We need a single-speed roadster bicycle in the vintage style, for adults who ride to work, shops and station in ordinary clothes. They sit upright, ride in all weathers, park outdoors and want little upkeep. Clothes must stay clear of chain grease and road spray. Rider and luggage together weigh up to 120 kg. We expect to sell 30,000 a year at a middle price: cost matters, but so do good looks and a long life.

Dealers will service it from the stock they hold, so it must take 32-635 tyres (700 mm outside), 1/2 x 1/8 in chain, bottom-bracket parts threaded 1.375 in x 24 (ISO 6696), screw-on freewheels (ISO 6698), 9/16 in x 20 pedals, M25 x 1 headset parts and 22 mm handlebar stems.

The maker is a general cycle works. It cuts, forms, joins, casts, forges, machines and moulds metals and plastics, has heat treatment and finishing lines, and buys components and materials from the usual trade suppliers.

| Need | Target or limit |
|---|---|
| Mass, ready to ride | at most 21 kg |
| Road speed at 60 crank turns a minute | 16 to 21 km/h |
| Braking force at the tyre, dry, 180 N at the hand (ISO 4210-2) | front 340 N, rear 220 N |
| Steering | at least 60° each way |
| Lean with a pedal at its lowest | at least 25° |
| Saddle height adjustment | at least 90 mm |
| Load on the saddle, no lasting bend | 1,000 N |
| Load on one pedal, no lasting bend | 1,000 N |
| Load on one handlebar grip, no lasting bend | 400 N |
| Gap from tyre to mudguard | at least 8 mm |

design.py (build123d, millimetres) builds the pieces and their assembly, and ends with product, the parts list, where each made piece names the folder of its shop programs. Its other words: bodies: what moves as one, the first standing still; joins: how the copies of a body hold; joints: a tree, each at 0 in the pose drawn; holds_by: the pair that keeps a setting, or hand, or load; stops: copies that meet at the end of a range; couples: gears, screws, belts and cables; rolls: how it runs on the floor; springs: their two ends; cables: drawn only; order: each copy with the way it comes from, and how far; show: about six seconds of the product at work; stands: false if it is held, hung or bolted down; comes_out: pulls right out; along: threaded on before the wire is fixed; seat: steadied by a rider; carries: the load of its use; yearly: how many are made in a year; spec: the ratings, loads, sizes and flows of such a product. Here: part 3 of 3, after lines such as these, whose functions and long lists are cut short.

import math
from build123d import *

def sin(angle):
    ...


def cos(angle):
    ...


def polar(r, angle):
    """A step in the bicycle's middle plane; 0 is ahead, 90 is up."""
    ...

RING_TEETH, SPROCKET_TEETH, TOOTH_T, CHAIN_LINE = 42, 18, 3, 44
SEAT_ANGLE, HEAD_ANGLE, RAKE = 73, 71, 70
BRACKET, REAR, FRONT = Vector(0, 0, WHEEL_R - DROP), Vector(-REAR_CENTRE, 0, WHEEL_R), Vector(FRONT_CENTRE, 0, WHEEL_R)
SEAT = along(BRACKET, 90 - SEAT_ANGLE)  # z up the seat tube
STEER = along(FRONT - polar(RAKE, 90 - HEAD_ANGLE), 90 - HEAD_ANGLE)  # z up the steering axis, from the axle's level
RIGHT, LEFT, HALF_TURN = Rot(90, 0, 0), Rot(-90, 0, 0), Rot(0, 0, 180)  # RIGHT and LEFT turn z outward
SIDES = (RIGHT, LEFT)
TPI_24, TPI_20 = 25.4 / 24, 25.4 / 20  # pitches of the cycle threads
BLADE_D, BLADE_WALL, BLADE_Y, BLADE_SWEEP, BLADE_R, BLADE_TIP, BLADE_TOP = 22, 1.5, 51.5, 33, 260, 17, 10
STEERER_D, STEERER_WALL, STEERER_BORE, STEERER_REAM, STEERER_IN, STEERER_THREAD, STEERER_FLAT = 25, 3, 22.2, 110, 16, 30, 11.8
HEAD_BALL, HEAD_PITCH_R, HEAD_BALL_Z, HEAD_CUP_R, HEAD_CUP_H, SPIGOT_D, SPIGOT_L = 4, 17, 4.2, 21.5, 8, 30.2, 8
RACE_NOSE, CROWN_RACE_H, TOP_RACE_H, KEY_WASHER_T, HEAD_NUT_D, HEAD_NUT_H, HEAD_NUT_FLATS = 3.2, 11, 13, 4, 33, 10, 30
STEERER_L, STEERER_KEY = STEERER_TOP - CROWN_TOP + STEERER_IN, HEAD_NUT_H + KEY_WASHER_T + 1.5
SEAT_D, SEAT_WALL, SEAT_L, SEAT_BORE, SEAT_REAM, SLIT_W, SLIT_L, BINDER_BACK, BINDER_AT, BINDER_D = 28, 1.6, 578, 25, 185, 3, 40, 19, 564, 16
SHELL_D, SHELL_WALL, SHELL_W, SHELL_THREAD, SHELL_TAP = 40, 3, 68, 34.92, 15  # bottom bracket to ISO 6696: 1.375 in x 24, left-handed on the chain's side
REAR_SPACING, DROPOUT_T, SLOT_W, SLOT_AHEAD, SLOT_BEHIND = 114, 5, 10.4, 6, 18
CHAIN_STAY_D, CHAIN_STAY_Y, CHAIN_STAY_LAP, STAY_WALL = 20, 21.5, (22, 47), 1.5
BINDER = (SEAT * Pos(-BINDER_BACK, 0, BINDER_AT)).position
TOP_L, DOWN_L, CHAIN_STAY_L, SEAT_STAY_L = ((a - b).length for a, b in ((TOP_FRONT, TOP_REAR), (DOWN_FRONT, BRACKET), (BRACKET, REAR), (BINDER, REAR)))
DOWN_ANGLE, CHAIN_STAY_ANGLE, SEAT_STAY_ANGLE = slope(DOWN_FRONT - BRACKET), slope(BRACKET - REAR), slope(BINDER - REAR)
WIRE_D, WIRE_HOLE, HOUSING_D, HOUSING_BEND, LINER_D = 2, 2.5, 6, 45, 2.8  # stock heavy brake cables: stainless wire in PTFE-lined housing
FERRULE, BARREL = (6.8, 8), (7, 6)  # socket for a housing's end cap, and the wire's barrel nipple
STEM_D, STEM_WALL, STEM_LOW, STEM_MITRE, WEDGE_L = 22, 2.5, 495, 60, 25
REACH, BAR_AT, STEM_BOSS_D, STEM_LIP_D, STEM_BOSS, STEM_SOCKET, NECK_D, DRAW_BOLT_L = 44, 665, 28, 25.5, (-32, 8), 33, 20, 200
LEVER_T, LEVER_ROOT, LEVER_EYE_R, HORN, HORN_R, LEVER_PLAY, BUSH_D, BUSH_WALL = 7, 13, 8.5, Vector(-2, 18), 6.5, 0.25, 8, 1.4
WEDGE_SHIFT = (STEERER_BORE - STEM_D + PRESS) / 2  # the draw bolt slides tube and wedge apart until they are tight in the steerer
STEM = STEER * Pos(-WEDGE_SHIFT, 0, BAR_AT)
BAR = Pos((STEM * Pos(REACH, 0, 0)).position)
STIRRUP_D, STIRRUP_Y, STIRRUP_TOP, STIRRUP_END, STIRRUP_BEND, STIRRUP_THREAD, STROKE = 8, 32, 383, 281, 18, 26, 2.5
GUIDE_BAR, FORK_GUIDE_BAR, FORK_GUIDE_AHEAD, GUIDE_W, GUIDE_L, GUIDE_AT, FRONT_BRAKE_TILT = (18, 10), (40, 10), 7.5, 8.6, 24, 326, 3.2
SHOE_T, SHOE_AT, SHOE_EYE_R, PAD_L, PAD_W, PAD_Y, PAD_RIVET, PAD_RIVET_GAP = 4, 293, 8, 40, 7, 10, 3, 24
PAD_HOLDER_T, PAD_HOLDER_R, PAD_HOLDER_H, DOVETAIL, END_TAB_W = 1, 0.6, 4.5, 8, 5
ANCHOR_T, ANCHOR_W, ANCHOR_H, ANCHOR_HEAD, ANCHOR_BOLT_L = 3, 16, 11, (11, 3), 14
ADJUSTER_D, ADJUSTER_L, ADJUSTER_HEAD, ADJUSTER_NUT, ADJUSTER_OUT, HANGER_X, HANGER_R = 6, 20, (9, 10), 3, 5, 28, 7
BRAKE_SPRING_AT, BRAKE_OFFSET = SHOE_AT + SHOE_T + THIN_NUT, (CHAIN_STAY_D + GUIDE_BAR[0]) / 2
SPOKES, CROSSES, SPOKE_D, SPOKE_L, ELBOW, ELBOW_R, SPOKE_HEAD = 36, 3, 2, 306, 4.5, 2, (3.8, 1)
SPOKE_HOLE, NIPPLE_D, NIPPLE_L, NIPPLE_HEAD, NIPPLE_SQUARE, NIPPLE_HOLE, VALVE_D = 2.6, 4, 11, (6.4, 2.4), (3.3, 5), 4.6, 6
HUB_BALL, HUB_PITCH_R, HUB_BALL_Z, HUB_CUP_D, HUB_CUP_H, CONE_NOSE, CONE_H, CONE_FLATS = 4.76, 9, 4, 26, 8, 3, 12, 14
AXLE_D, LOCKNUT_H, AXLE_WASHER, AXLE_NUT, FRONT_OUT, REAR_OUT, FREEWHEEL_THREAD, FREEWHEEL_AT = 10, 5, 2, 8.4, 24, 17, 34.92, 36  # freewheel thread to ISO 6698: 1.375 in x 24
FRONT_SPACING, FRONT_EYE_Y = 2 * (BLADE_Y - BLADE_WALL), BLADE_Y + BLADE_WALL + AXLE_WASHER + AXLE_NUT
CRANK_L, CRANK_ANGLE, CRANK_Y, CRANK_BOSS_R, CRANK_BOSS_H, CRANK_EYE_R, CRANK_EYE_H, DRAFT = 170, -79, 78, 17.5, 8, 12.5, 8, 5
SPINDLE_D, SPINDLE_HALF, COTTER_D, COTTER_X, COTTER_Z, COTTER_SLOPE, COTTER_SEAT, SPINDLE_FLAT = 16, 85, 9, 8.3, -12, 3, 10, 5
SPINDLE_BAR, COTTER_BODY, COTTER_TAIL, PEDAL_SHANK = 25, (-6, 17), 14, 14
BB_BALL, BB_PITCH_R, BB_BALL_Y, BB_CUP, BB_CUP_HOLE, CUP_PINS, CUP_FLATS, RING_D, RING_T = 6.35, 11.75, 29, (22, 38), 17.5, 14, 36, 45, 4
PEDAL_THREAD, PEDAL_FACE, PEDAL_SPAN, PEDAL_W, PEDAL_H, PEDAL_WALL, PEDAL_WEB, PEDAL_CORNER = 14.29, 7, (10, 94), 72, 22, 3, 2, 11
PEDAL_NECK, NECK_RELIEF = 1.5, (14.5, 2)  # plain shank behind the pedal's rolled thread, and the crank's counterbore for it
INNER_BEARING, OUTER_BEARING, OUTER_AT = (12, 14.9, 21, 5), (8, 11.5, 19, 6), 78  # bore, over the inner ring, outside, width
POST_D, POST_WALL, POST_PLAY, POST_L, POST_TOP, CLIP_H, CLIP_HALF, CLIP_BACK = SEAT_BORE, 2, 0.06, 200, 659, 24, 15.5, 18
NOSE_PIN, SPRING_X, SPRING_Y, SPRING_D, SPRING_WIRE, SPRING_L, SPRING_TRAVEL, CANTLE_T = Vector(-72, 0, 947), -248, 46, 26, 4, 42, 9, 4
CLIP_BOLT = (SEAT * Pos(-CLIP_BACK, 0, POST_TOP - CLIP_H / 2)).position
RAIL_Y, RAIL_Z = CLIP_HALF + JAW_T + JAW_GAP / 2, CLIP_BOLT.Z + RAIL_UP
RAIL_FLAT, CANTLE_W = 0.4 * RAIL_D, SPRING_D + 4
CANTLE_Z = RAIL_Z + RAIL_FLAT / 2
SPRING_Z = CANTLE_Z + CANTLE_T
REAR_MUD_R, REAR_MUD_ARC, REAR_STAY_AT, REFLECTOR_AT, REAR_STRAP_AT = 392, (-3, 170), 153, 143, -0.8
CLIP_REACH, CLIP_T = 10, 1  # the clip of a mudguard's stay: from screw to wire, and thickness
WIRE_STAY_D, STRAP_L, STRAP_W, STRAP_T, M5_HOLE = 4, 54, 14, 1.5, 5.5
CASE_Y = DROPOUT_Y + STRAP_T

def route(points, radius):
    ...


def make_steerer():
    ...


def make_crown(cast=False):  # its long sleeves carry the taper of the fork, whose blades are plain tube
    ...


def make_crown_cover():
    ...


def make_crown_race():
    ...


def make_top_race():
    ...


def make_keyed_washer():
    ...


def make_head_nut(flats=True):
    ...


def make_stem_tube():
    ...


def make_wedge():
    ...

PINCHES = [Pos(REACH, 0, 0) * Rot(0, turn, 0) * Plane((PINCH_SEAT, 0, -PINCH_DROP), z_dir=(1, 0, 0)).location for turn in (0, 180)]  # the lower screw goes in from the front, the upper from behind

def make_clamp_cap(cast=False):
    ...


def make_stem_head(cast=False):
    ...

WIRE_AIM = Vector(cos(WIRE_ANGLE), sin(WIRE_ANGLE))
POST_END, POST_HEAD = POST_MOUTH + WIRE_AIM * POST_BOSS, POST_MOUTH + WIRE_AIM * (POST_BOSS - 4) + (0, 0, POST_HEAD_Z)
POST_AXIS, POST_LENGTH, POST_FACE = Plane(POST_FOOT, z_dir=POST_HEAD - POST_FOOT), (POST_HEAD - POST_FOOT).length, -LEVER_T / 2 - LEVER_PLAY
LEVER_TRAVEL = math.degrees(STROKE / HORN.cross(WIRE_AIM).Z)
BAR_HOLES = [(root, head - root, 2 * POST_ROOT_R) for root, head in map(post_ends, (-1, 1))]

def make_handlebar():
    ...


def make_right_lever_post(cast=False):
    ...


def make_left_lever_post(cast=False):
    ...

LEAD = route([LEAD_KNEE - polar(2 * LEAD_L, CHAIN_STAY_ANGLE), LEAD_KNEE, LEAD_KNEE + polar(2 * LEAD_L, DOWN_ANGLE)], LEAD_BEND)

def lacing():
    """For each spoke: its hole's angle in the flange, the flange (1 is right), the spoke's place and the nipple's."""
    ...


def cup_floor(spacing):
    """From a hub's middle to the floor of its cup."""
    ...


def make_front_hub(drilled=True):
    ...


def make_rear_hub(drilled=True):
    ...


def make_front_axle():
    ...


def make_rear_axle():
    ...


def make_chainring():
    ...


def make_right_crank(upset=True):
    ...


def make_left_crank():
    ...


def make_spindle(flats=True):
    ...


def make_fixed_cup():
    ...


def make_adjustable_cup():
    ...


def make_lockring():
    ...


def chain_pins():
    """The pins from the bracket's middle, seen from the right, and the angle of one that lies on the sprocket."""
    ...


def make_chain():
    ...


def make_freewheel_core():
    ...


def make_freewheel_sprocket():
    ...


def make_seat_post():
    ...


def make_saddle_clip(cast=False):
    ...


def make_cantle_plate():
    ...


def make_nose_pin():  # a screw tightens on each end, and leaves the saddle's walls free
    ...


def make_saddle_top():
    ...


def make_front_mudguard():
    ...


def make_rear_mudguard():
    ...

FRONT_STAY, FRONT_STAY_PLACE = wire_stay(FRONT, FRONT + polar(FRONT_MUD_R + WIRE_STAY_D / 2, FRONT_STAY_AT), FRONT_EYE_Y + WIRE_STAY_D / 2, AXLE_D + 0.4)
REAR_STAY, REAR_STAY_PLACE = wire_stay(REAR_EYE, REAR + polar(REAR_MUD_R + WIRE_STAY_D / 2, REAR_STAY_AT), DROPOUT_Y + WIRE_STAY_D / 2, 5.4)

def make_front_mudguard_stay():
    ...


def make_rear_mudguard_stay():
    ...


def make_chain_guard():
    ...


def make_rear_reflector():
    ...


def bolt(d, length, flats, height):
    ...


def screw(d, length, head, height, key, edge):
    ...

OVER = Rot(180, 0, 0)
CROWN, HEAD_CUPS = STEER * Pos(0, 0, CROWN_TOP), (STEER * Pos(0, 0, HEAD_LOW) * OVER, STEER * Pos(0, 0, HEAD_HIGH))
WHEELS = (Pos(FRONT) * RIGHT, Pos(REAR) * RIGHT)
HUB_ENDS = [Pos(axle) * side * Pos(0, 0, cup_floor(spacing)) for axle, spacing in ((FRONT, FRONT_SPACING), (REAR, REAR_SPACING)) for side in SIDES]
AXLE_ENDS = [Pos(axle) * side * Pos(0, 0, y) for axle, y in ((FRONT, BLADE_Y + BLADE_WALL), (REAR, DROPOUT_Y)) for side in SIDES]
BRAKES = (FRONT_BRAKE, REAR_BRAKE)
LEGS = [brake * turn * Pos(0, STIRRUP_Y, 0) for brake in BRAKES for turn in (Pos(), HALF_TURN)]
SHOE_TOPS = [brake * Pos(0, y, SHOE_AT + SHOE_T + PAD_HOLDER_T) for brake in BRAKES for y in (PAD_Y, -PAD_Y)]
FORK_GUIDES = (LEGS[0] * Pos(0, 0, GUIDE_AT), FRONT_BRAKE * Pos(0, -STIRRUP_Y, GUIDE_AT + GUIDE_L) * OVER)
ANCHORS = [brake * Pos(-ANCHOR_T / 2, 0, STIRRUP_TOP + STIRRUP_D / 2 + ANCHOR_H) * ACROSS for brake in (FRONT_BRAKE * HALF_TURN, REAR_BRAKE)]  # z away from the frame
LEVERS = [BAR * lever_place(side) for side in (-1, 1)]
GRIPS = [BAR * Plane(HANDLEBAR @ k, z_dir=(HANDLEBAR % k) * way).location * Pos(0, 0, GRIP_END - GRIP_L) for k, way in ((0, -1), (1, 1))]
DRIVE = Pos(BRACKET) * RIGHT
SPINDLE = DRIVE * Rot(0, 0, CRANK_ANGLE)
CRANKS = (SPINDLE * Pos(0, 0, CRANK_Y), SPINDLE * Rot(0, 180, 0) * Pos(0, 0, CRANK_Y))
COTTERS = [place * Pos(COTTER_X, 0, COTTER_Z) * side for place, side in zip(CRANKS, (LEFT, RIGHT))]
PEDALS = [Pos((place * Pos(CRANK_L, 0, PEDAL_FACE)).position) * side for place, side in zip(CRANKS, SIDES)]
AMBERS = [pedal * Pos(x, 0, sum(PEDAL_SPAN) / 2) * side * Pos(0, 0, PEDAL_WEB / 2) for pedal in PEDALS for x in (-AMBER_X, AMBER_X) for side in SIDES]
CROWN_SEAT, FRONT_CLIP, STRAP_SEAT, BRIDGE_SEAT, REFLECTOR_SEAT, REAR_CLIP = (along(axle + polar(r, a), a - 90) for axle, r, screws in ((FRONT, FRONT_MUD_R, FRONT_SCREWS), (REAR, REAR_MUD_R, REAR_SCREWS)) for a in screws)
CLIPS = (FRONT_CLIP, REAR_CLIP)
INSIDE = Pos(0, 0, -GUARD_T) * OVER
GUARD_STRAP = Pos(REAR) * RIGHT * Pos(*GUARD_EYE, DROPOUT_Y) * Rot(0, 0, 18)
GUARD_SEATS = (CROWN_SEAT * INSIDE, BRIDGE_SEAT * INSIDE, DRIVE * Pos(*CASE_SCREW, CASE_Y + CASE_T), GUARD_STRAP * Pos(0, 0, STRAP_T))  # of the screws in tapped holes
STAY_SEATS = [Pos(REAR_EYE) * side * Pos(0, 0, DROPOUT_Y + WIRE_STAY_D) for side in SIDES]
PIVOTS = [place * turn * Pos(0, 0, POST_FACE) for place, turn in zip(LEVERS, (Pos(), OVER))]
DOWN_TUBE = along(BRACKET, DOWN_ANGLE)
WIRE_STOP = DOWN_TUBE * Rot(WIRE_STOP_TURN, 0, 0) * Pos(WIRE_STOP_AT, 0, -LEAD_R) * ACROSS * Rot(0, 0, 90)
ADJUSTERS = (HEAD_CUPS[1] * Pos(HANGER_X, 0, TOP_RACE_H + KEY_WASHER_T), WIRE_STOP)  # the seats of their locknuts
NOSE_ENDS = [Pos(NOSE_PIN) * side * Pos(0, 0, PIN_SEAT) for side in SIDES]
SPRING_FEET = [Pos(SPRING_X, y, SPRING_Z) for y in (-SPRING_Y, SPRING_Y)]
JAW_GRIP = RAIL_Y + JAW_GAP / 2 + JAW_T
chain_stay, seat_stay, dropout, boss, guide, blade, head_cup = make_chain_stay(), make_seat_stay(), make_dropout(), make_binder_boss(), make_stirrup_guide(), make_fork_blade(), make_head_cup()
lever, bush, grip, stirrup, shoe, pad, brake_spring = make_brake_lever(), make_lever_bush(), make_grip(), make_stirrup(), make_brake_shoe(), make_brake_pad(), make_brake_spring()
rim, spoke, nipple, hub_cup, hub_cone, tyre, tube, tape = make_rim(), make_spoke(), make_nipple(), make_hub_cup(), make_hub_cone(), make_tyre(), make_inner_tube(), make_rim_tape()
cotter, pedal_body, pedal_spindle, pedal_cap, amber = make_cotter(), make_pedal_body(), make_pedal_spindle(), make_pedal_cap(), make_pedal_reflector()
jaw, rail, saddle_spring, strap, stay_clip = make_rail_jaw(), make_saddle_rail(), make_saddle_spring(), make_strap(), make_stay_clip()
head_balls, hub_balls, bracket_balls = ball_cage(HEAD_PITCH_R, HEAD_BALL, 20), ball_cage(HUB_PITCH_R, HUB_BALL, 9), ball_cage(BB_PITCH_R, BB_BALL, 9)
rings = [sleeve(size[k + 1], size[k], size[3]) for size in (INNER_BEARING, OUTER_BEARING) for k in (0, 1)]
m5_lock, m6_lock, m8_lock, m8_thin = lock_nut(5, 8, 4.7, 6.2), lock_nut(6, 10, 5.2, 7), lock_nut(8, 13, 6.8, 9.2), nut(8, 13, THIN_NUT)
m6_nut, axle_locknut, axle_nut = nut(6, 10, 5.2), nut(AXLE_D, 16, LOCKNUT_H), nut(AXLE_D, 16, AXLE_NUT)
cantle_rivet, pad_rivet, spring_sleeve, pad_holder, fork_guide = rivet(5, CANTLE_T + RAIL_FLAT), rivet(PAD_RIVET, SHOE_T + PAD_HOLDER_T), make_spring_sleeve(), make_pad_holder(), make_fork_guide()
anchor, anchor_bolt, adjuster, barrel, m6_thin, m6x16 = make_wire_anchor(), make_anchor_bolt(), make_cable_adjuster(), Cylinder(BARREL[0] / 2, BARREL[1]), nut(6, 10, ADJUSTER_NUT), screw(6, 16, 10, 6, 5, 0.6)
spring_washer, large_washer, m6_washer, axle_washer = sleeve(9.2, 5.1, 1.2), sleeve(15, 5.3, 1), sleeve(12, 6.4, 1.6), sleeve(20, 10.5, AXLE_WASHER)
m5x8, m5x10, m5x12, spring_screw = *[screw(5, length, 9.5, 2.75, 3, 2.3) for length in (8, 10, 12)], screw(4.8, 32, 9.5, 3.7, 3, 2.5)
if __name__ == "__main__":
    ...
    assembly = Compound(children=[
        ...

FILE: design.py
        CROWN * make_crown(),  # Crown-1
        CROWN * Pos(0, 0, -STEERER_IN) * make_steerer(),  # Steerer-1
        *[STEER * Pos(0, y, 0) * blade for y in (-BLADE_Y, BLADE_Y)],  # Fork blade
        CROWN * make_crown_cover(),  # Crown cover-1
        *[place * head_cup for place in HEAD_CUPS],  # Head cup

        *[place * Pos(0, 0, HEAD_BALL_Z) * head_balls for place in HEAD_CUPS],  # Head ball cage
        HEAD_CUPS[0] * make_crown_race(),  # Crown race-1
        HEAD_CUPS[1] * make_top_race(),  # Top race-1
        HEAD_CUPS[1] * Pos(0, 0, TOP_RACE_H) * make_keyed_washer(),  # Keyed washer-1
        HEAD_CUPS[1] * Pos(0, 0, TOP_RACE_H + KEY_WASHER_T) * make_head_nut(),  # Head nut-1

        STEM * Pos(0, 0, STEM_LOW - BAR_AT) * make_stem_tube(),  # Stem tube-1
        STEM * make_stem_head(),  # Stem head-1
        STEER * Pos(WEDGE_SHIFT, 0, STEM_LOW + 2 * WEDGE_SHIFT * sin(STEM_MITRE) / cos(STEM_MITRE)) * make_wedge(),  # Wedge-1
        STEM * Pos(2 * WEDGE_SHIFT, 0, STEM_BOSS[1]) * bolt(8, DRAW_BOLT_L, 13, 5.3),  # Draw bolt-1
        STEM * make_clamp_cap(),  # Clamp cap-1
        *[STEM * seat * m6x16 for seat in PINCHES],  # Pinch screw
        BAR * make_handlebar(),  # Handlebar-1
        LEVERS[0] * make_right_lever_post(),  # Right lever post-1
        LEVERS[1] * make_left_lever_post(),  # Left lever post-1
        *[place * lever for place in LEVERS],  # Brake lever

        *[place * Pos(HORN) * barrel for place in LEVERS],  # Barrel nipple
        *[place * bush for place in PIVOTS],  # Lever bush
        *[place * Pos(0, 0, -2 * POST_FACE) * m5x12 for place in PIVOTS],  # Pivot screw
        *[place * grip for place in GRIPS],  # Grip
        *[place * stirrup for place in BRAKES],  # Stirrup
        *[place * anchor for place in ANCHORS],  # Wire anchor
        *[place * anchor_bolt for place in ANCHORS],  # Anchor bolt
        *[place * Pos(0, 0, ANCHOR_T) * m6_washer for place in ANCHORS],  # Anchor washer
        *[place * Pos(0, 0, ANCHOR_T + 1.6) * m6_nut for place in ANCHORS],  # Anchor nut
        *[seat * Pos(0, 0, ADJUSTER_OUT) * adjuster for seat in ADJUSTERS],  # Cable adjuster
        *[seat * m6_thin for seat in ADJUSTERS],  # Adjuster locknut
        *[place * fork_guide for place in FORK_GUIDES],  # Fork guide
        *[leg * Pos(0, 0, GUIDE_AT) * guide for leg in LEGS[2:]],  # Stirrup guide
        *[leg * Pos(0, 0, BRAKE_SPRING_AT) * brake_spring for leg in LEGS],  # Brake spring
        *[leg * Pos(0, 0, SHOE_AT + SHOE_T) * m8_thin for leg in LEGS],  # Adjusting nut
        *[leg * Pos(0, 0, SHOE_AT) * shoe for leg in LEGS],  # Brake shoe
        *[leg * Pos(0, 0, SHOE_AT) * OVER * m8_lock for leg in LEGS],  # Shoe nut
        *[place * pad_holder for place in SHOE_TOPS],  # Pad holder
        *[place * Pos(x, 0, 0) * pad_rivet for place in SHOE_TOPS for x in (-PAD_RIVET_GAP / 2, PAD_RIVET_GAP / 2)],  # Pad rivet
        *[place * pad for place in SHOE_TOPS],  # Brake pad
        WHEELS[0] * make_front_hub(),  # Front hub-1
        WHEELS[1] * make_rear_hub(),  # Rear hub-1
        WHEELS[0] * make_front_axle(),  # Front axle-1
        WHEELS[1] * make_rear_axle(),  # Rear axle-1
        *[end * hub_cup for end in HUB_ENDS],  # Hub cup
        *[end * Pos(0, 0, HUB_BALL_Z) * hub_balls for end in HUB_ENDS],  # Hub ball cage
        *[end * hub_cone for end in HUB_ENDS],  # Hub cone
        *[end * Pos(0, 0, CONE_H) * axle_locknut for end in HUB_ENDS],  # Cone locknut
        *[end * axle_washer for end in AXLE_ENDS],  # Axle washer
        *[end * Pos(0, 0, AXLE_WASHER) * axle_nut for end in AXLE_ENDS],  # Axle nut
        *[wheel * rim for wheel in WHEELS],  # Rim
        *[wheel * place * spoke for wheel in WHEELS for _, _, place, _ in lacing()],  # Spoke
        *[wheel * place * nipple for wheel in WHEELS for _, _, _, place in lacing()],  # Nipple
        *[wheel * tape for wheel in WHEELS],  # Rim tape
        *[wheel * tube for wheel in WHEELS],  # Inner tube
        *[wheel * tyre for wheel in WHEELS],  # Tyre
        WHEELS[1] * make_freewheel_core(),  # Freewheel core-1
        WHEELS[1] * Rot(0, 0, chain_pins()[1]) * make_freewheel_sprocket(),  # Freewheel sprocket-1
        DRIVE * Pos(0, 0, CHAIN_LINE) * make_chain(),  # Chain-1
        SPINDLE * Rot(0, 0, COTTER_SLOPE) * make_spindle(),  # Spindle-1
        DRIVE * make_fixed_cup(),  # Fixed cup-1
        DRIVE * OVER * make_adjustable_cup(),  # Adjustable cup-1
        DRIVE * OVER * Pos(0, 0, SHELL_W / 2) * make_lockring(),  # Lockring-1
        *[DRIVE * Pos(0, 0, z) * bracket_balls for z in (BB_BALL_Y, -BB_BALL_Y)],  # Bracket ball cage
        CRANKS[0] * make_right_crank(),  # Right crank-1
        CRANKS[1] * make_left_crank(),  # Left crank-1
        SPINDLE * Pos(0, 0, CHAIN_LINE) * make_chainring(),  # Chainring-1
        *[place * cotter for place in COTTERS],  # Cotter
        *[place * OVER * Pos(0, 0, COTTER_SEAT) * m6_washer for place in COTTERS],  # Cotter washer
        *[place * OVER * Pos(0, 0, COTTER_SEAT + 1.6) * m6_lock for place in COTTERS],  # Cotter nut
        PEDALS[0] * pedal_spindle,  # Right pedal spindle-1
        PEDALS[1] * pedal_spindle,  # Left pedal spindle-1
        *[pedal * pedal_body for pedal in PEDALS],  # Pedal body
        *[pedal * Pos(0, 0, PEDAL_SPAN[0]) * rings[0] for pedal in PEDALS],  # Large bearing inner ring
        *[pedal * Pos(0, 0, PEDAL_SPAN[0]) * rings[1] for pedal in PEDALS],  # Large bearing outer ring
        *[pedal * Pos(0, 0, OUTER_AT) * rings[2] for pedal in PEDALS],  # Small bearing inner ring
        *[pedal * Pos(0, 0, OUTER_AT) * rings[3] for pedal in PEDALS],  # Small bearing outer ring
        *[pedal * Pos(0, 0, OUTER_AT + OUTER_BEARING[3]) * m5x8 for pedal in PEDALS],  # Pedal screw
        *[pedal * Pos(0, 0, PEDAL_SPAN[1]) * pedal_cap for pedal in PEDALS],  # Pedal cap
        *[place * amber for place in AMBERS],  # Pedal reflector
        SEAT * Pos(0, 0, POST_TOP - POST_L) * make_seat_post(),  # Seat post-1
        Pos(BINDER) * RIGHT * Pos(0, 0, SEAT_D / 2 + 2 * STAY_WALL) * screw(6, 40, 10.5, 3.3, 4, 2.8),  # Binder bolt-1
        Pos(BINDER) * LEFT * Pos(0, 0, SEAT_D / 2 + 2 * STAY_WALL) * m6_nut,  # Binder nut-1
        SEAT * Pos(0, 0, POST_TOP - CLIP_H / 2) * make_saddle_clip(),  # Saddle clip-1
        *[Pos(CLIP_BOLT + (0, y, 0)) * turn * jaw for y, turn in ((-CLIP_HALF, RIGHT), (JAW_GRIP, RIGHT), (CLIP_HALF, HALF_TURN * RIGHT), (-JAW_GRIP, HALF_TURN * RIGHT))],  # Rail jaw
        Pos(CLIP_BOLT) * RIGHT * Pos(0, 0, JAW_GRIP) * bolt(8, 70, 13, 5.3),  # Clip bolt-1
        Pos(CLIP_BOLT) * LEFT * Pos(0, 0, JAW_GRIP) * m8_lock,  # Clip nut-1
        *[Pos(0, y, 0) * rail for y in (-RAIL_Y, RAIL_Y)],  # Saddle rail
        Pos(SPRING_X, 0, CANTLE_Z) * make_cantle_plate(),  # Cantle plate-1
        *[Pos(SPRING_X, y, SPRING_Z) * cantle_rivet for y in (-RAIL_Y, RAIL_Y)],  # Cantle rivet
        *[foot * saddle_spring for foot in SPRING_FEET],  # Saddle spring
        *[foot * Pos(0, 0, -CANTLE_T) * spring_sleeve for foot in SPRING_FEET],  # Spring sleeve
        *[foot * Pos(0, 0, -CANTLE_T) * OVER * large_washer for foot in SPRING_FEET],  # Sleeve washer
        *[foot * Pos(0, 0, -CANTLE_T - 1) * OVER * spring_screw for foot in SPRING_FEET],  # Spring screw
        Pos() * make_saddle_top(),  # Saddle top-1
        Pos(NOSE_PIN) * RIGHT * make_nose_pin(),  # Nose pin-1
        *[end * large_washer for end in NOSE_ENDS],  # Nose washer
        *[end * Pos(0, 0, 1) * m5x10 for end in NOSE_ENDS],  # Nose screw
        WHEELS[0] * make_front_mudguard(),  # Front mudguard-1
        WHEELS[1] * make_rear_mudguard(),  # Rear mudguard-1
        FRONT_STAY_PLACE * make_front_mudguard_stay(),  # Front mudguard stay-1
        REAR_STAY_PLACE * make_rear_mudguard_stay(),  # Rear mudguard stay-1
        *[seat * stay_clip for seat in CLIPS],  # Stay clip
        *[seat * INSIDE * m5x10 for seat in (*CLIPS, STRAP_SEAT)],  # Mudguard screw
        *[place * m5_lock for place in (*[seat * Pos(0, 0, CLIP_T) for seat in CLIPS], STRAP_SEAT * Pos(0, 0, STRAP_T), REFLECTOR_SEAT * INSIDE)],  # Mudguard nut
        *[Pos(FRONT) * side * Pos(0, 0, FRONT_EYE_Y + WIRE_STAY_D) * axle_locknut for side in SIDES],  # Stay nut
        *[seat * large_washer for seat in STAY_SEATS],  # Stay washer
        *[seat * Pos(0, 0, 1) * m5x10 for seat in STAY_SEATS],  # Stay screw
        REFLECTOR_SEAT * make_rear_reflector(),  # Rear reflector-1
        DRIVE * Pos(0, 0, CASE_Y) * make_chain_guard(),  # Chain guard-1
        GUARD_STRAP * strap,  # Guard strap-1
        *[seat * spring_washer for seat in GUARD_SEATS],  # Spring washer
        *[seat * Pos(0, 0, 1.2) * m5x8 for seat in GUARD_SEATS],  # Guard screw
    ])


# ---- the product

def made(material, finish, *names, **more):
    return {name: {"folder": name.lower().replace(" ", "_"), "material": material, "finish": finish, **more} for name in names}


def bought(what, *names, **more):
    return {name: {"bought": what, **more} for name in names}


def thread(male, d, pitch, start, end):
    return {"male": male, "d": d, "pitch": pitch, "from": start, "to": end}


def axial(male, d, pitch, *spans):
    return [thread(male, d, pitch, (0, 0, a), (0, 0, b)) for a, b in spans]


def each(*names, numbers=(1,)):
    return [f"{name}-{n}" for name in names for n in numbers]


def joined(how, *pairs):
    return [[*(name if name[-1].isdigit() else name + "-1" for name in pair), how] for pair in pairs]


def at(place, *point):
    return (place * Pos(*point)).position


def way(place, *step):
    return at(place, *(step or (0, 0, 1))) - place.position


def put(name, source=None, travel=60, **more):
    return {"put": [name if name[-1].isdigit() or name[0] == "@" else name + "-1"], **({"from": source, "travel": travel} if source else {}), **more}


def group(name, steps, source=None, travel=60, **more):
    return [{"group": name, "steps": steps}, put("@" + name, source, travel, **more)]


def hinge(name, on, moves, place, axis, **more):
    return {"name": name, "type": "hinge", "on": on, "moves": moves, "at": place, "axis": axis, **more}


X, Y, Z = Vector(1, 0, 0), Vector(0, 1, 0), Vector(0, 0, 1)
OUT, STEER_UP, SEAT_UP = (-Y, Y), way(STEER), way(SEAT)
TUBE, SHEET, CASE, ALLOY, BLACK, RED = "structural steel S355", "steel DC01", "case-hardening steel 16MnCr5", "alloy steel 42CrMo4", "#101216 paint", "#b5484a paint"
PIECES = {
    **made(TUBE, BLACK, "Bracket shell", "Seat tube", "Down tube", "Top tube", "Head tube", "Chain stay", "Seat stay", "Dropout", "Binder boss", "Seat bridge", "Chain bridge",
           "Guard holder", "Wire lead", "Wire stop", "Stirrup guide", "Fork guide", "Steerer", "Fork blade", "Cantle plate"),
    **made(TUBE, "chrome", "Stem tube", "Handlebar", "Seat post", "Keyed washer", "Wire anchor"),
    **made(TUBE, "zinc steel", "Wedge", "Lockring", "Spring sleeve", "Nose pin"),
    **made("phosphor bronze", "bronze", "Lever bush"),
    **made(SHEET, BLACK, "Mudguard strap", folder="strap"), **made(SHEET, RED, "Guard strap", folder="strap"),
    **made(SHEET, "chrome", "Crown cover"), **made(SHEET, "zinc steel", "Pad holder"),
    **made(SHEET, RED, "Chain guard"),
    **made("aluminium 6063-T6", RED, "Front mudguard", "Rear mudguard"),
    **made("mild steel S235", "zinc steel", "Front mudguard stay", "Rear mudguard stay", flexible=True),
    **made("cast steel", BLACK, "Crown"),
    **made("cast steel", "chrome", "Stem head", "Clamp cap"),
    **made(ALLOY, "chrome", "Right lever post", "Left lever post", "Stirrup", "Saddle clip", "Rail jaw"),
    **made(ALLOY, BLACK, "Saddle rail"),
    **made(ALLOY, "zinc steel", "Front axle", "Rear axle"),
    **made(CASE, "chrome", "Head cup", "Crown race", "Top race", "Right pedal spindle", "Left pedal spindle"),
    **made(CASE, "blackened steel", "Hub cone", "Spindle", "Fixed cup", "Adjustable cup"),
    **made(CASE, "steel", "Hub cup"),
    **made("steel C45", "chrome", "Left crank", "Chainring", "Brake lever"),
    **made("steel C45", "chrome", "Right crank", set=True),
    **made("steel C45", "zinc steel", "Brake shoe"),
    **made("bolt steel 23MnB4", "zinc steel", "Cotter"),
    **made("cold-heading steel C10C", "chrome", "Head nut"),
    **made("spring steel", "blackened steel", "Brake spring", "Saddle spring"),
    **made("stainless steel 304", "stainless steel", "Spoke", flexible=True),
    **made("brass C260", "nickel", "Nipple", "Head badge"),
    **made("aluminium 6061-T6", "polished aluminium", "Front hub", "Rear hub"),
    **made("aluminium 6063-T6", "polished aluminium", "Rim"),

    **made("aluminium A380", "aluminium", "Pedal body"),
    **made("PA6-GF30", "#77848c plastic", "Saddle top"),
    **made("TPE", "black plastic", "Pedal cap"),
    **made("TPE", "#e8e2d2 plastic", "Grip"),
    **made("acrylic", "#eda531 plastic", "Pedal reflector"),
    **made("rubber EPDM", "black rubber", "Brake pad"),
    **bought("bicycle tyre 32-635, 4.5 bar", "Tyre", material="rubber", finish="#d9c9a3 rubber", grams=650),
    **bought("inner tube 32-635 with valve", "Inner tube", material="rubber", finish="black rubber", grams=170),
    **bought("rim tape 635 x 12", "Rim tape", material="rubber", finish="black rubber", grams=25),
    **bought("bicycle chain 1/2 x 1/8, 108 links", "Chain", material="steel", finish="blackened steel", grams=380),
    **bought("freewheel 18 teeth, 1/2 x 1/8, ISO 6698", "Freewheel core", material="steel", finish="blackened steel", grams=70, threads=axial(False, FREEWHEEL_THREAD, TPI_24, (FREEWHEEL_AT, FREEWHEEL_AT + 15))),
    **bought("freewheel 18 teeth, 1/2 x 1/8, ISO 6698", "Freewheel sprocket", material="steel", finish="blackened steel", grams=110),
    **bought("ball retainer, 20 balls of 4 mm", "Head ball cage", material="steel", finish="steel", grams=7),
    **bought("ball retainer, 9 balls of 3/16 inch", "Hub ball cage", material="steel", finish="steel", grams=5),
    **bought("ball retainer, 9 balls of 1/4 inch", "Bracket ball cage", material="steel", finish="steel", grams=11),
    **bought("red mudguard reflector with M5 stud", "Rear reflector", material="acrylic", finish="#b03038 plastic", grams=18, threads=axial(True, 5, 0.8, (0, -8))),
    **bought("one-sided fixing clip for 4 mm, DIN 72571", "Stay clip", material="steel", finish="zinc steel", grams=2),
    **bought("barrel nipple 7 x 6, cast on a stainless brake wire 2.0", "Barrel nipple", material="zinc", finish="zinc", grams=1.5),
    **bought("brake cable anchor bolt M6 x 14, cross-drilled", "Anchor bolt", material="steel", finish="zinc steel", grams=5, threads=axial(True, ADJUSTER_D, 1, (1, ANCHOR_BOLT_L))),
    **bought("brake cable adjuster M6 x 20 for 6 mm housing", "Cable adjuster", material="steel", finish="zinc steel", grams=5, threads=axial(True, ADJUSTER_D, 1, (0, -ADJUSTER_L))),
    **bought("spring lock washer M5, DIN 127 B, 5.1 x 9.2 x 1.2", "Spring washer", material="zinc steel", finish="zinc steel", grams=0.4),
    **bought("large or penny washer ISO7093 M5, 15 x 1, zinc steel", "Stay washer", "Nose washer", "Sleeve washer", material="mild steel", finish="zinc steel", grams=1.2),
    **bought("BEARING 6801", "Large bearing inner ring", "Large bearing outer ring"),
    **bought("BEARING 698", "Small bearing inner ring", "Small bearing outer ring"),
    **bought("ISO7380 M5x8", "Pedal screw", "Guard screw"), **bought("ISO7380 M5x10", "Mudguard screw", "Stay screw", "Nose screw"), **bought("ISO7380 M5x12", "Pivot screw"),  # pedal, stay, nose and pivot screws have a locking patch
    **bought("ISO7380 M6x40", "Binder bolt"), **bought("ISO4762 M6x16", "Pinch screw"), **bought("TAPPING 4.8x32", "Spring screw"),
    **bought(f"ISO4017 M8x{DRAW_BOLT_L}", "Draw bolt"), **bought("ISO4017 M8x70", "Clip bolt"),

    **bought("ISO7040 M5", "Mudguard nut"), **bought("ISO7040 M6", "Cotter nut"), **bought("ISO7040 M8", "Shoe nut", "Clip nut"), **bought("ISO4032 M6", "Binder nut", "Anchor nut"),
    **bought("ISO4035 M6", "Adjuster locknut"), **bought("ISO4035 M8", "Adjusting nut"),
    **bought("ISO4035 M10x1", "Cone locknut", "Stay nut"), **bought("ISO4032 M10x1", "Axle nut"), **bought("ISO7089 M10", "Axle washer"), **bought("ISO7089 M6", "Cotter washer", "Anchor washer"),
    **bought(f"RIVET {PAD_RIVET}x{SHOE_T + PAD_HOLDER_T}", "Pad rivet"), **bought(f"RIVET 5x{CANTLE_T + RAIL_FLAT:g}", "Cantle rivet"),
}
AXLES = {name: (spacing / 2 + out, out + LOCKNUT_H + CONE_H) for name, spacing, out in (("Front axle", FRONT_SPACING, FRONT_OUT), ("Rear axle", REAR_SPACING, REAR_OUT))}  # half length, thread
THREADS = {
    "Bracket shell": axial(False, SHELL_THREAD, TPI_24, *[(k * SHELL_W / 2, k * (SHELL_W / 2 - SHELL_TAP)) for k in (1, -1)]),
    "Fixed cup": axial(True, SHELL_THREAD, TPI_24, (BB_CUP[0], SHELL_W / 2)), "Adjustable cup": axial(True, SHELL_THREAD, TPI_24, BB_CUP), "Lockring": axial(False, SHELL_THREAD, TPI_24, (0, RING_T)),
    "Cotter": axial(True, 6, 1, (COTTER_BODY[0] - COTTER_TAIL, COTTER_BODY[0] - 1.2)), "Steerer": axial(True, STEERER_D, 1, (STEERER_L, STEERER_L - STEERER_THREAD)),
    "Top race": axial(False, STEERER_D, 1, (RACE_NOSE, TOP_RACE_H)), "Head nut": axial(False, STEERER_D, 1, (0, HEAD_NUT_H)),
    **{name: axial(True, AXLE_D, 1, *[(k * half, k * (half - long)) for k in (1, -1)]) for name, (half, long) in AXLES.items()},
    "Stirrup": [thread(True, STIRRUP_D, 1.25, (0, y, STIRRUP_END), (0, y, STIRRUP_END + STIRRUP_THREAD)) for y in (-STIRRUP_Y, STIRRUP_Y)],
    "Hub cone": axial(False, AXLE_D, 1, (CONE_NOSE, CONE_H)), "Rear hub": axial(True, FREEWHEEL_THREAD, TPI_24, (FREEWHEEL_AT, cup_floor(REAR_SPACING) + HUB_CUP_H)),
    "Spoke": [thread(True, SPOKE_D, 0.4, (SPOKE_L, 0, ELBOW), (SPOKE_L - 14, 0, ELBOW))], "Nipple": axial(False, SPOKE_D, 0.4, (-NIPPLE_L, NIPPLE_HEAD[1])),
    **{name: [thread(False, PEDAL_THREAD, TPI_20, (CRANK_L, 0, PEDAL_FACE - NECK_RELIEF[1]), (CRANK_L, 0, -CRANK_EYE_H))] for name in ("Right crank", "Left crank")},
    **{name: axial(True, PEDAL_THREAD, TPI_20, (-PEDAL_SHANK, -PEDAL_NECK)) for name in ("Right pedal spindle", "Left pedal spindle")},  # the left pedal's thread is left-handed
}
for name, threads in THREADS.items():
    PIECES[name]["threads"] = threads

BOTH, FOUR = (1, 2), (1, 2, 3, 4)


def wheel_body(k):
    laced = range(k * SPOKES + 1, (k + 1) * SPOKES + 1)
    return [("Front hub-1", "Rear hub-1")[k], *each("Rim", "Rim tape", "Inner tube", "Tyre", numbers=[k + 1]), *each("Hub cup", "Hub ball cage", numbers=FOUR[2 * k:2 * k + 2]), *each("Spoke", "Nipple", numbers=laced)]


def wheel_steps(k):
    steps = [put(("Front hub", "Rear hub")[k]), put(f"Rim-{k + 1}", Y, 80)]
    for n, (_, _, place, seat) in enumerate(lacing(), k * SPOKES + 1):
        steps += [put(f"Spoke-{n}", -way(WHEELS[k] * place), 12), put(f"Nipple-{n}", way(WHEELS[k] * seat), 30)]
    steps += [put(f"{name}-{k + 1}", in_place="opened") for name in ("Rim tape", "Inner tube", "Tyre")]  # stretched and levered over the rim
    steps += [put(f"{name}-{2 * k + n}", out, 30) for name in ("Hub cup", "Hub ball cage") for n, out in zip(BOTH, OUT)]
    steps += [put(("Front axle", "Rear axle")[k], Y, 160), *[put(f"{name}-{2 * k + n}", out, 50) for name in ("Hub cone", "Cone locknut") for n, out in zip(BOTH, OUT)]]
    return steps + [{"put": each("Freewheel core", "Freewheel sprocket"), "from": -Y, "travel": 45}] * k


def pedal_steps(n):
    out = OUT[n - 1]
    return [put(f"Pedal body-{n}"), *[put(f"Pedal reflector-{k + 1}", way(AMBERS[k]), 20) for k in range(4 * n - 4, 4 * n)],
            *[{"put": each(f"{size} bearing inner ring", f"{size} bearing outer ring", numbers=[n]), "from": side, "travel": 30} for size, side in (("Large", -out), ("Small", out))],
            put(("Right", "Left")[n - 1] + " pedal spindle", -out, 100), put(f"Pedal screw-{n}", out, 30), put(f"Pedal cap-{n}", out, 20)]


def shoe_steps(n):
    leg = LEGS[n - 1]
    path = [way(leg, 0, 0, -17), way(ANCHORS[(n - 1) // 2]) * 50, way(leg, 0, 70, 0)]
    names = (f"Pad holder-{n}", *each("Pad rivet", numbers=(2 * n - 1, 2 * n)), f"Brake pad-{n}")
    return [*group(f"shoe {n}", [put(f"Brake shoe-{n}"), *[put(name, way(leg), 20) for name in names]], path=path), put(f"Shoe nut-{n}", path=path)]


def lever_steps(n):
    """The wire goes in through the slot in the horn's cheek; swung round into the slit, it keeps its barrel in place."""
    out = way(PIVOTS[n - 1])
    return [*group(f"lever {n}", [put(f"Brake lever-{n}"), put(f"Barrel nipple-{n}", way(LEVERS[n - 1]), 20)], out), put(f"Lever bush-{n}", out), put(f"Pivot screw-{n}", out)]


def stirrup_steps(n):
    out, along_legs = way(ANCHORS[n - 1]), way(BRAKES[n - 1])
    return group(f"stirrup {n}", [put(f"Stirrup-{n}"), put(f"Wire anchor-{n}", along_legs), put(f"Anchor bolt-{n}", -out)], -along_legs, 160)


def cable_steps(n):
    """The wire is led through housing and adjuster, and clamped once the shoes are set."""
    return [*group(f"adjuster {n}", [put(f"Cable adjuster-{n}"), put(f"Adjuster locknut-{n}", -way(ADJUSTERS[n - 1]), 25)], way(ADJUSTERS[n - 1]), 25),
            *[put(f"Anchor {name}-{n}", way(ANCHORS[n - 1]), 15) for name in ("washer", "nut")]]


def clip_steps(n):
    out = way(CLIPS[n - 1])
    return [put(f"Stay clip-{n}", out, 20), put(f"Mudguard screw-{n}", -out, 20), put(f"Mudguard nut-{n}", out, 20)]


def guard_screw_steps(n):
    return [put(f"{name}-{n}", way(GUARD_SEATS[n - 1]), 20) for name in ("Spring washer", "Guard screw")]


def both(name, travel=40):
    return [put(f"{name}-{n}", out, travel) for n, out in zip(BOTH, OUT)]


ORDER = [
    put("Bracket shell"), put("Seat tube", SEAT_UP), put("Down tube", polar(1, DOWN_ANGLE)), put("Top tube", X), put("Head tube", polar(1, DOWN_ANGLE / 2)),
    *[put(f"Binder boss-{n}", way(SEAT, -1, 0, 0)) for n in BOTH], *[put(f"Chain stay-{n}", -polar(1, CHAIN_STAY_ANGLE)) for n in BOTH], *[put(f"Dropout-{n}", -X) for n in BOTH], *both("Seat stay"),
    put("Seat bridge", -polar(1, SEAT_STAY_ANGLE), 120), put("Chain bridge", -polar(1, CHAIN_STAY_ANGLE), 120), put("Mudguard strap", -X, 20), put("Guard holder", -Y), put("Wire lead", -Z), put("Wire stop", way(WIRE_STOP, -1, 0, 0)),
    *[put(f"Stirrup guide-{n}", -Z) for n in BOTH], put("Head badge", X), put("Head cup-1", -STEER_UP), put("Head cup-2", STEER_UP),
    *group("fork", [*group("brazed fork", [put("Crown"), *[put(f"Fork guide-{n}", X) for n in BOTH], put("Steerer", STEER_UP), *[put(f"Fork blade-{n}", -STEER_UP, 110) for n in BOTH]]),
                    put("Crown cover", STEER_UP, 200), put("Crown race", STEER_UP, 200), put("Head ball cage-1", STEER_UP, 200)], -STEER_UP, 200),
    *[put(name, STEER_UP) for name in ("Head ball cage-2", "Top race", "Keyed washer", "Head nut")],
    *group("steering", [*group("brazed stem", [put("Stem head"), put("Stem tube", -STEER_UP)]),
                        *group("bar", [put("Handlebar"), *[put(f"{side} lever post", hole[1].normalized()) for side, hole in zip(("Right", "Left"), BAR_HOLES)]], way(STEER, 1, 0, 0)),
                        put("Clamp cap", way(STEER, 1, 0, 0)), *[put(f"Pinch screw-{n}", way(STEM * seat)) for n, seat in zip(BOTH, PINCHES)], put("Draw bolt", STEER_UP, 220), put("Wedge", -STEER_UP),
                        *lever_steps(1), *lever_steps(2), *[put(f"Grip-{n}", way(place), 110) for n, place in zip(BOTH, GRIPS)]], STEER_UP, 140),
    put("Fixed cup", -Y), put("Bracket ball cage-1", Y, 80), put("Spindle", Y, 170), *[put(name, Y, 80) for name in ("Bracket ball cage-2", "Adjustable cup", "Lockring")],
    *stirrup_steps(1), *stirrup_steps(2),
    *group("front mudguard", [put("Front mudguard"), put("Front mudguard stay", -X), *clip_steps(1)], -STEER_UP, 80), *guard_screw_steps(1),
    *group("rear mudguard", [put("Rear mudguard"), put("Rear mudguard stay", polar(1, REAR_STAY_AT)), *clip_steps(2), put("Rear reflector", way(REFLECTOR_SEAT)), put("Mudguard nut-4", -way(REFLECTOR_SEAT))], -X, 500),
    *guard_screw_steps(2), put("Mudguard screw-3", -way(STRAP_SEAT)), put("Mudguard nut-3", way(STRAP_SEAT), 15), *both("Stay washer"), *both("Stay screw"),
    *[put(f"{name}-{n}", -way(leg), 50) for name in ("Brake spring", "Adjusting nut") for n, leg in zip(FOUR, LEGS)],
    *group("front wheel", wheel_steps(0), polar(1, BLADE_SWEEP - HEAD_ANGLE), 700), *group("rear wheel", wheel_steps(1), path=[X * -26, Z * -700]),
    *[put(f"{name}-{n}", out) for name in ("Axle washer", "Axle nut") for n, out in zip(FOUR, OUT * 2)], *both("Stay nut"),  # the front stay is sprung over the axle's ends after the axle nuts
    *[step for n in FOUR for step in shoe_steps(n)], *cable_steps(1), *cable_steps(2),
    *group("chainset", [put("Right crank"), put("Chainring", Y)], -Y), put("Left crank", Y),
    *[put(f"{name}-{n}", way(place) * side, 45) for name, side in (("Cotter", 1), ("Cotter washer", -1), ("Cotter nut", -1)) for n, place in zip(BOTH, COTTERS)],
    put("Chain", in_place="threaded"), *group("chain guard", [put("Chain guard"), put("Guard strap", Y)], -Y), *guard_screw_steps(3), *guard_screw_steps(4),
    *[step for n, out in zip(BOTH, OUT) for step in group(f"pedal {n}", pedal_steps(n), out)],
    put("Seat post", SEAT_UP, 150), put("Binder bolt", -Y), put("Binder nut", Y),
    *group("saddle", [put("Saddle clip"), put("Rail jaw-1", -Y), put("Rail jaw-3", Y), *both("Saddle rail"), put("Rail jaw-2", Y), put("Rail jaw-4", -Y), put("Clip bolt", -Y, 80), put("Clip nut", Y),
                      put("Cantle plate", Z), *[put(f"{name}-{n}", Z) for name in ("Cantle rivet", "Saddle spring") for n in BOTH],
                      put("Saddle top", Z, 120), put("Nose pin", -Y, 80), *both("Nose washer"), *both("Nose screw"),
                      *[put(f"{name}-{n}", -Z) for name in ("Spring sleeve", "Sleeve washer", "Spring screw") for n in BOTH]], SEAT_UP),
]


def led(body, *corners):
    """A cable in straights and arcs."""
    edges = route(corners, HOUSING_BEND).order_edges()
    return [[body, edge @ k, edge % k] for edge in edges for k in (0, 0.5)[:1 + (edge.geom_type == GeomType.CIRCLE)]] + [[body, edges[-1] @ 1, edges[-1] % 1]]


def lever_end(n):
    """The wire's start in the barrel; the housing's start in the post, and the corner of its bow."""
    return [[("right lever", "left lever")[n], at(LEVERS[n], *HORN), way(LEVERS[n], *WIRE_AIM)]], [at(LEVERS[n], *POST_END + WIRE_AIM * step) for step in (-FERRULE[1], 2 * HOUSING_BEND)]


# The left lever works the front brake. The housings hang free in their bows, which give the slack for steering and for the stem's height
(REAR_START, REAR_BOW), (FRONT_START, FRONT_BOW) = lever_end(0), lever_end(1)
FRONT_SOCKET, REAR_SOCKET = (at(seat, 0, 0, ADJUSTER_OUT + ADJUSTER_HEAD[1] - FERRULE[1]) for seat in ADJUSTERS)
REAR_DROP = (at(STEER, -20, 22, BAR_AT), at(DOWN_TUBE, DOWN_L - 19, 23, 0))  # behind the stem, and down the left of the head
HOUSINGS = [
    led("fork", *FRONT_BOW, at(STEER, HANGER_X, 0, BAR_AT - 8), FRONT_SOCKET),
    led("fork", *REAR_BOW, REAR_DROP[0], REAR_DROP[0] * 0.75 + REAR_DROP[1] * 0.25) + led("frame", REAR_DROP[0] * 0.4 + REAR_DROP[1] * 0.6, REAR_DROP[1], at(WIRE_STOP, 0, 0, 25), REAR_SOCKET),
]
LINER = [["frame", BRACKET + LEAD @ k, -(LEAD % k)] for k in (1, 0.75, 0.5, 0.25, 0)]
WIRES = [start + housing + [[on, at(seat, 0, 0, ADJUSTER_OUT - ADJUSTER_L), -way(seat)], *lead, [f"{end} stirrup", at(anchor, 0, 0, -WIRE_D / 3), way(anchor, 0, -1, 0)]]
         for start, housing, on, seat, lead, end, anchor in zip((FRONT_START, REAR_START), HOUSINGS, ("fork", "frame"), ADJUSTERS, ([], LINER), ("front", "rear"), ANCHORS)]
SADDLE_HEIGHTS = (-51, 50)  # at the highest, the post's mark is still in the tube
STEER_LOCK, SADDLE_DIP = 71, math.degrees(SPRING_TRAVEL / (NOSE_PIN.X - SPRING_X + 5))

product = {
    "name": "Roadster bicycle",
    "yearly": 30000,
    "pieces": PIECES,

    "bodies": {  # each ball cage runs at half the speed of its race
        "frame": ["Bracket shell-1"],
        "fork": each("Crown", "Steerer", "Crown cover", "Crown race", "Top race", "Keyed washer", "Head nut", "Stem tube", "Stem head", "Clamp cap", "Wedge", "Draw bolt", "Handlebar", "Right lever post",
                     "Left lever post", "Cable adjuster", "Adjuster locknut", "Front axle", "Front mudguard", "Front mudguard stay", "Stay clip", "Mudguard screw", "Mudguard nut", "Spring washer", "Guard screw")
        + each("Fork blade", "Head ball cage", "Lever bush", "Pivot screw", "Pinch screw", "Grip", "Fork guide", "Brake spring", "Hub cone", "Cone locknut", "Axle washer", "Axle nut", "Stay nut", numbers=BOTH),
        "front wheel": wheel_body(0),
        "rear wheel": wheel_body(1) + each("Freewheel core", "Freewheel sprocket"),  # the freewheel drives forward, and lets the wheel run on
        "cranks": each("Spindle", "Right crank", "Left crank", "Chainring", "Right pedal spindle", "Left pedal spindle")
        + each("Bracket ball cage", "Cotter", "Cotter washer", "Cotter nut", "Large bearing inner ring", "Small bearing inner ring", "Pedal screw", numbers=BOTH),
        **{f"{side} pedal": each("Pedal body", "Large bearing outer ring", "Small bearing outer ring", "Pedal cap", numbers=[n]) + each("Pedal reflector", numbers=range(4 * n - 3, 4 * n + 1))
           for n, side in zip(BOTH, ("right", "left"))},
        **{f"{side} lever": each("Brake lever", "Barrel nipple", numbers=[n]) for n, side in zip(BOTH, ("right", "left"))},
        **{f"{end} stirrup": each("Stirrup", "Wire anchor", "Anchor bolt", "Anchor washer", "Anchor nut", numbers=[n]) + each("Pad rivet", numbers=range(4 * n - 3, 4 * n + 1))
           + each("Adjusting nut", "Brake shoe", "Shoe nut", "Pad holder", "Brake pad", numbers=(2 * n - 1, 2 * n)) for n, end in zip(BOTH, ("front", "rear"))},
        "seat post": each("Seat post", "Saddle clip", "Clip bolt", "Clip nut", "Cantle plate") + each("Saddle rail", "Cantle rivet", "Saddle spring", numbers=BOTH) + each("Rail jaw", numbers=FOUR),
        "saddle": each("Saddle top", "Nose pin") + each("Nose washer", "Nose screw", "Spring sleeve", "Sleeve washer", "Spring screw", numbers=BOTH),
    },
    "joins": [
        *joined("weld", *[("Bracket shell", name) for name in ("Seat tube", "Down tube", "Chain stay-1", "Chain stay-2", "Wire lead")], ("Seat tube", "Down tube"), ("Seat tube", "Top tube"),
                ("Head tube", "Top tube"), ("Head tube", "Down tube"), ("Seat tube", "Guard holder"), ("Down tube", "Wire stop"), ("Chain bridge", "Mudguard strap"),
                *[(f"{a}-{n}", f"{b}-{n}") for n in BOTH for a, b in (("Chain stay", "Dropout"), ("Seat stay", "Dropout"), ("Seat stay", "Binder boss"), ("Wire anchor", "Stirrup"))],
                *[(f"{a}-{n}", b) for n in BOTH for a, b in (("Binder boss", "Seat tube"), ("Seat stay", "Seat bridge"), ("Chain stay", "Chain bridge"), ("Fork guide", "Crown"))],
                ("Stirrup guide-1", "Chain stay-2"), ("Stirrup guide-2", "Chain stay-1"), ("Right lever post", "Handlebar"), ("Left lever post", "Handlebar"),
                ("Guard strap", "Chain guard")),  # the last is a spot weld, and each rim is butt-welded to a hoop
        *joined("braze", *[("Crown", name) for name in ("Steerer", "Fork blade-1", "Fork blade-2")], ("Stem tube", "Stem head")),
        *joined("press", ("Crown race", "Crown"), *[(f"Head cup-{n}", "Head tube") for n in BOTH], *[(f"Grip-{n}", "Handlebar") for n in BOTH],
                *[(f"Hub cup-{n}", hub) for n, hub in zip(FOUR, ("Front hub", "Front hub", "Rear hub", "Rear hub"))],
                *[(f"{name}-{n}", f"Pedal body-{n}") for n in BOTH for name in ("Large bearing outer ring", "Small bearing outer ring", "Pedal cap")],
                *[(f"{size} bearing inner ring-{n}", f"{side} pedal spindle") for n, side in zip(BOTH, ("Right", "Left")) for size in ("Large", "Small")]),
        *joined("crimp", *[(f"Pad holder-{n}", f"Brake pad-{n}") for n in FOUR]),
        *joined("stake", ("Right crank", "Chainring")),
        *joined("clamp", ("Stem head", "Handlebar"), ("Saddle clip", "Seat post"), ("Stay clip-1", "Front mudguard stay"), ("Stay clip-2", "Rear mudguard stay")),  # the wedge, too, clamps the stem in the steerer
        *joined("glue", ("Head badge", "Head tube"), *[(f"Pedal reflector-{k + 1}", f"Pedal body-{k // 4 + 1}") for k in range(8)]),
    ],

    "joints": [  # the stem's height, the tilt of bar and saddle, the chain's tension and the shoes are set with a spanner, and drawn fixed
        hinge("steering", "frame", "fork", HEAD_CUPS[0].position, STEER_UP, range=[-STEER_LOCK, STEER_LOCK], holds_by="hand"),
        hinge("front wheel", "fork", "front wheel", FRONT, Y),
        hinge("rear wheel", "frame", "rear wheel", REAR, Y),
        hinge("cranks", "frame", "cranks", BRACKET, Y),
        *[hinge(f"{side} pedal", "cranks", f"{side} pedal", place.position, Y) for side, place in zip(("right", "left"), PEDALS)],
        *[hinge(f"{side} lever", "fork", f"{side} lever", place.position, -way(place), range=[0, LEVER_TRAVEL], holds_by="hand")
          for side, place in zip(("right", "left"), LEVERS)],  # once the pads touch, the wire's stretch lets a lever go on, to the grip at 30 degrees
        *[{"name": f"{end} brake", "type": "slide", "on": on, "moves": f"{end} stirrup", "at": at(brake, 0, 0, GUIDE_AT), "axis": way(brake), "range": [0, STROKE]}
          for end, on, brake in zip(("front", "rear"), ("fork", "frame"), BRAKES)],
        {"name": "saddle height", "type": "slide", "on": "frame", "moves": "seat post", "at": BINDER + way(SEAT, BINDER_BACK, 0, 0), "axis": SEAT_UP, "range": SADDLE_HEIGHTS, "comes_out": True,
         "holds_by": ["Seat tube-1", "Seat post-1"]},  # the binder bolt draws the slit tube shut on the post
        hinge("saddle", "seat post", "saddle", NOSE_PIN, -Y, range=[0, SADDLE_DIP]),  # its pin turns in the eyes of the rails
    ],
    "stops": [
        *[{"joint": "steering", "at": angle, "between": ["Crown cover-1", "Down tube-1"]} for angle in (-STEER_LOCK, STEER_LOCK)],
        *[{"joint": f"{side.lower()} lever", "at": 0, "between": [f"Brake lever-{n}", f"{side} lever post-1"]} for n, side in zip(BOTH, ("Right", "Left"))],
        *[{"joint": f"{end} brake", "at": STROKE, "between": [f"Brake pad-{2 * n}", f"Rim-{n}"]} for n, end in zip(BOTH, ("front", "rear"))],
        {"joint": "saddle height", "at": SADDLE_HEIGHTS[0], "between": ["Rail jaw-3", "Seat stay-2"]},
        {"joint": "saddle", "at": 0, "between": ["Sleeve washer-1", "Cantle plate-1"]},
        {"joint": "saddle", "at": SADDLE_DIP, "between": ["Saddle top-1", "Cantle plate-1"]},
    ],
    "couples": [
        {"follows": "rear wheel", "drive": "cranks", "between": ["Freewheel sprocket-1", "Chainring-1"], "belt": "Chain-1"},
        *[{"follows": f"{end} brake", "drive": f"{side} lever", "ratio": STROKE / LEVER_TRAVEL, "cable": True} for end, side in (("front", "left"), ("rear", "right"))],
    ],
    "rolls": {"along": X, "wheels": [["front wheel", "Tyre-1"], ["rear wheel", "Tyre-2"]], "driven_by": "rear wheel"},
    "springs": [
        *[{"copy": f"Brake spring-{n}", "from": [f"{end} stirrup", at(leg, 0, 0, BRAKE_SPRING_AT)], "to": [on, at(leg, 0, 0, GUIDE_AT)]}
          for n, leg, end, on in zip(FOUR, LEGS, ("front", "front", "rear", "rear"), ("fork", "fork", "frame", "frame"))],
        *[{"copy": f"Saddle spring-{n}", "from": ["seat post", foot.position], "to": ["saddle", at(foot, 0, 0, SPRING_L)]} for n, foot in zip(BOTH, SPRING_FEET)],
    ],
    "cables": [{"d": d, "finish": finish, "through": path} for d, finish, paths in ((WIRE_D, "steel", WIRES), (HOUSING_D, "#b4b8bc plastic", HOUSINGS), (LINER_D, "black plastic", [LINER])) for path in paths],
    "order": ORDER,
    "show": [
        {"move": {"cranks": 360, "right pedal": -360, "left pedal": -360}, "seconds": 3, "steady": True},
        {"move": {"right lever": LEVER_TRAVEL, "left lever": LEVER_TRAVEL}, "seconds": 0.7},
        {"move": {"right lever": 0, "left lever": 0, "steering": 35}, "seconds": 0.8},
        {"move": {"steering": -35}, "seconds": 1},
        {"move": {"steering": 0}, "seconds": 0.6},
    ],
    "stands": False,  # it has no kickstand: a wall or its rider holds it up
    "seat": "Saddle top-1",
    "carries": [{"on": ["Saddle top-1"], "newtons": 1000}],
    "spec": {
        "size": [1885, 660, 1040], "grams": 18400,
        "work": [{"drive": "cranks", "by": "foot", "out": "rear wheel", "travel": 360 * RING_TEETH / SPROCKET_TEETH, "newtons": 25000},
                 *[{"drive": f"{side} lever", "by": "hand", "out": f"{end} brake", "travel": STROKE, "newtons": pull} for end, side, pull in (("front", "left", 770), ("rear", "right", 500))]],  # 340 and 220 N at the tyres (ISO 4210-2)
        "loads": [{"on": "Pedal body-1", "newtons": 1000, "way": -Z}, {"on": "Grip-1", "newtons": 400, "way": -Z}],
    },
}
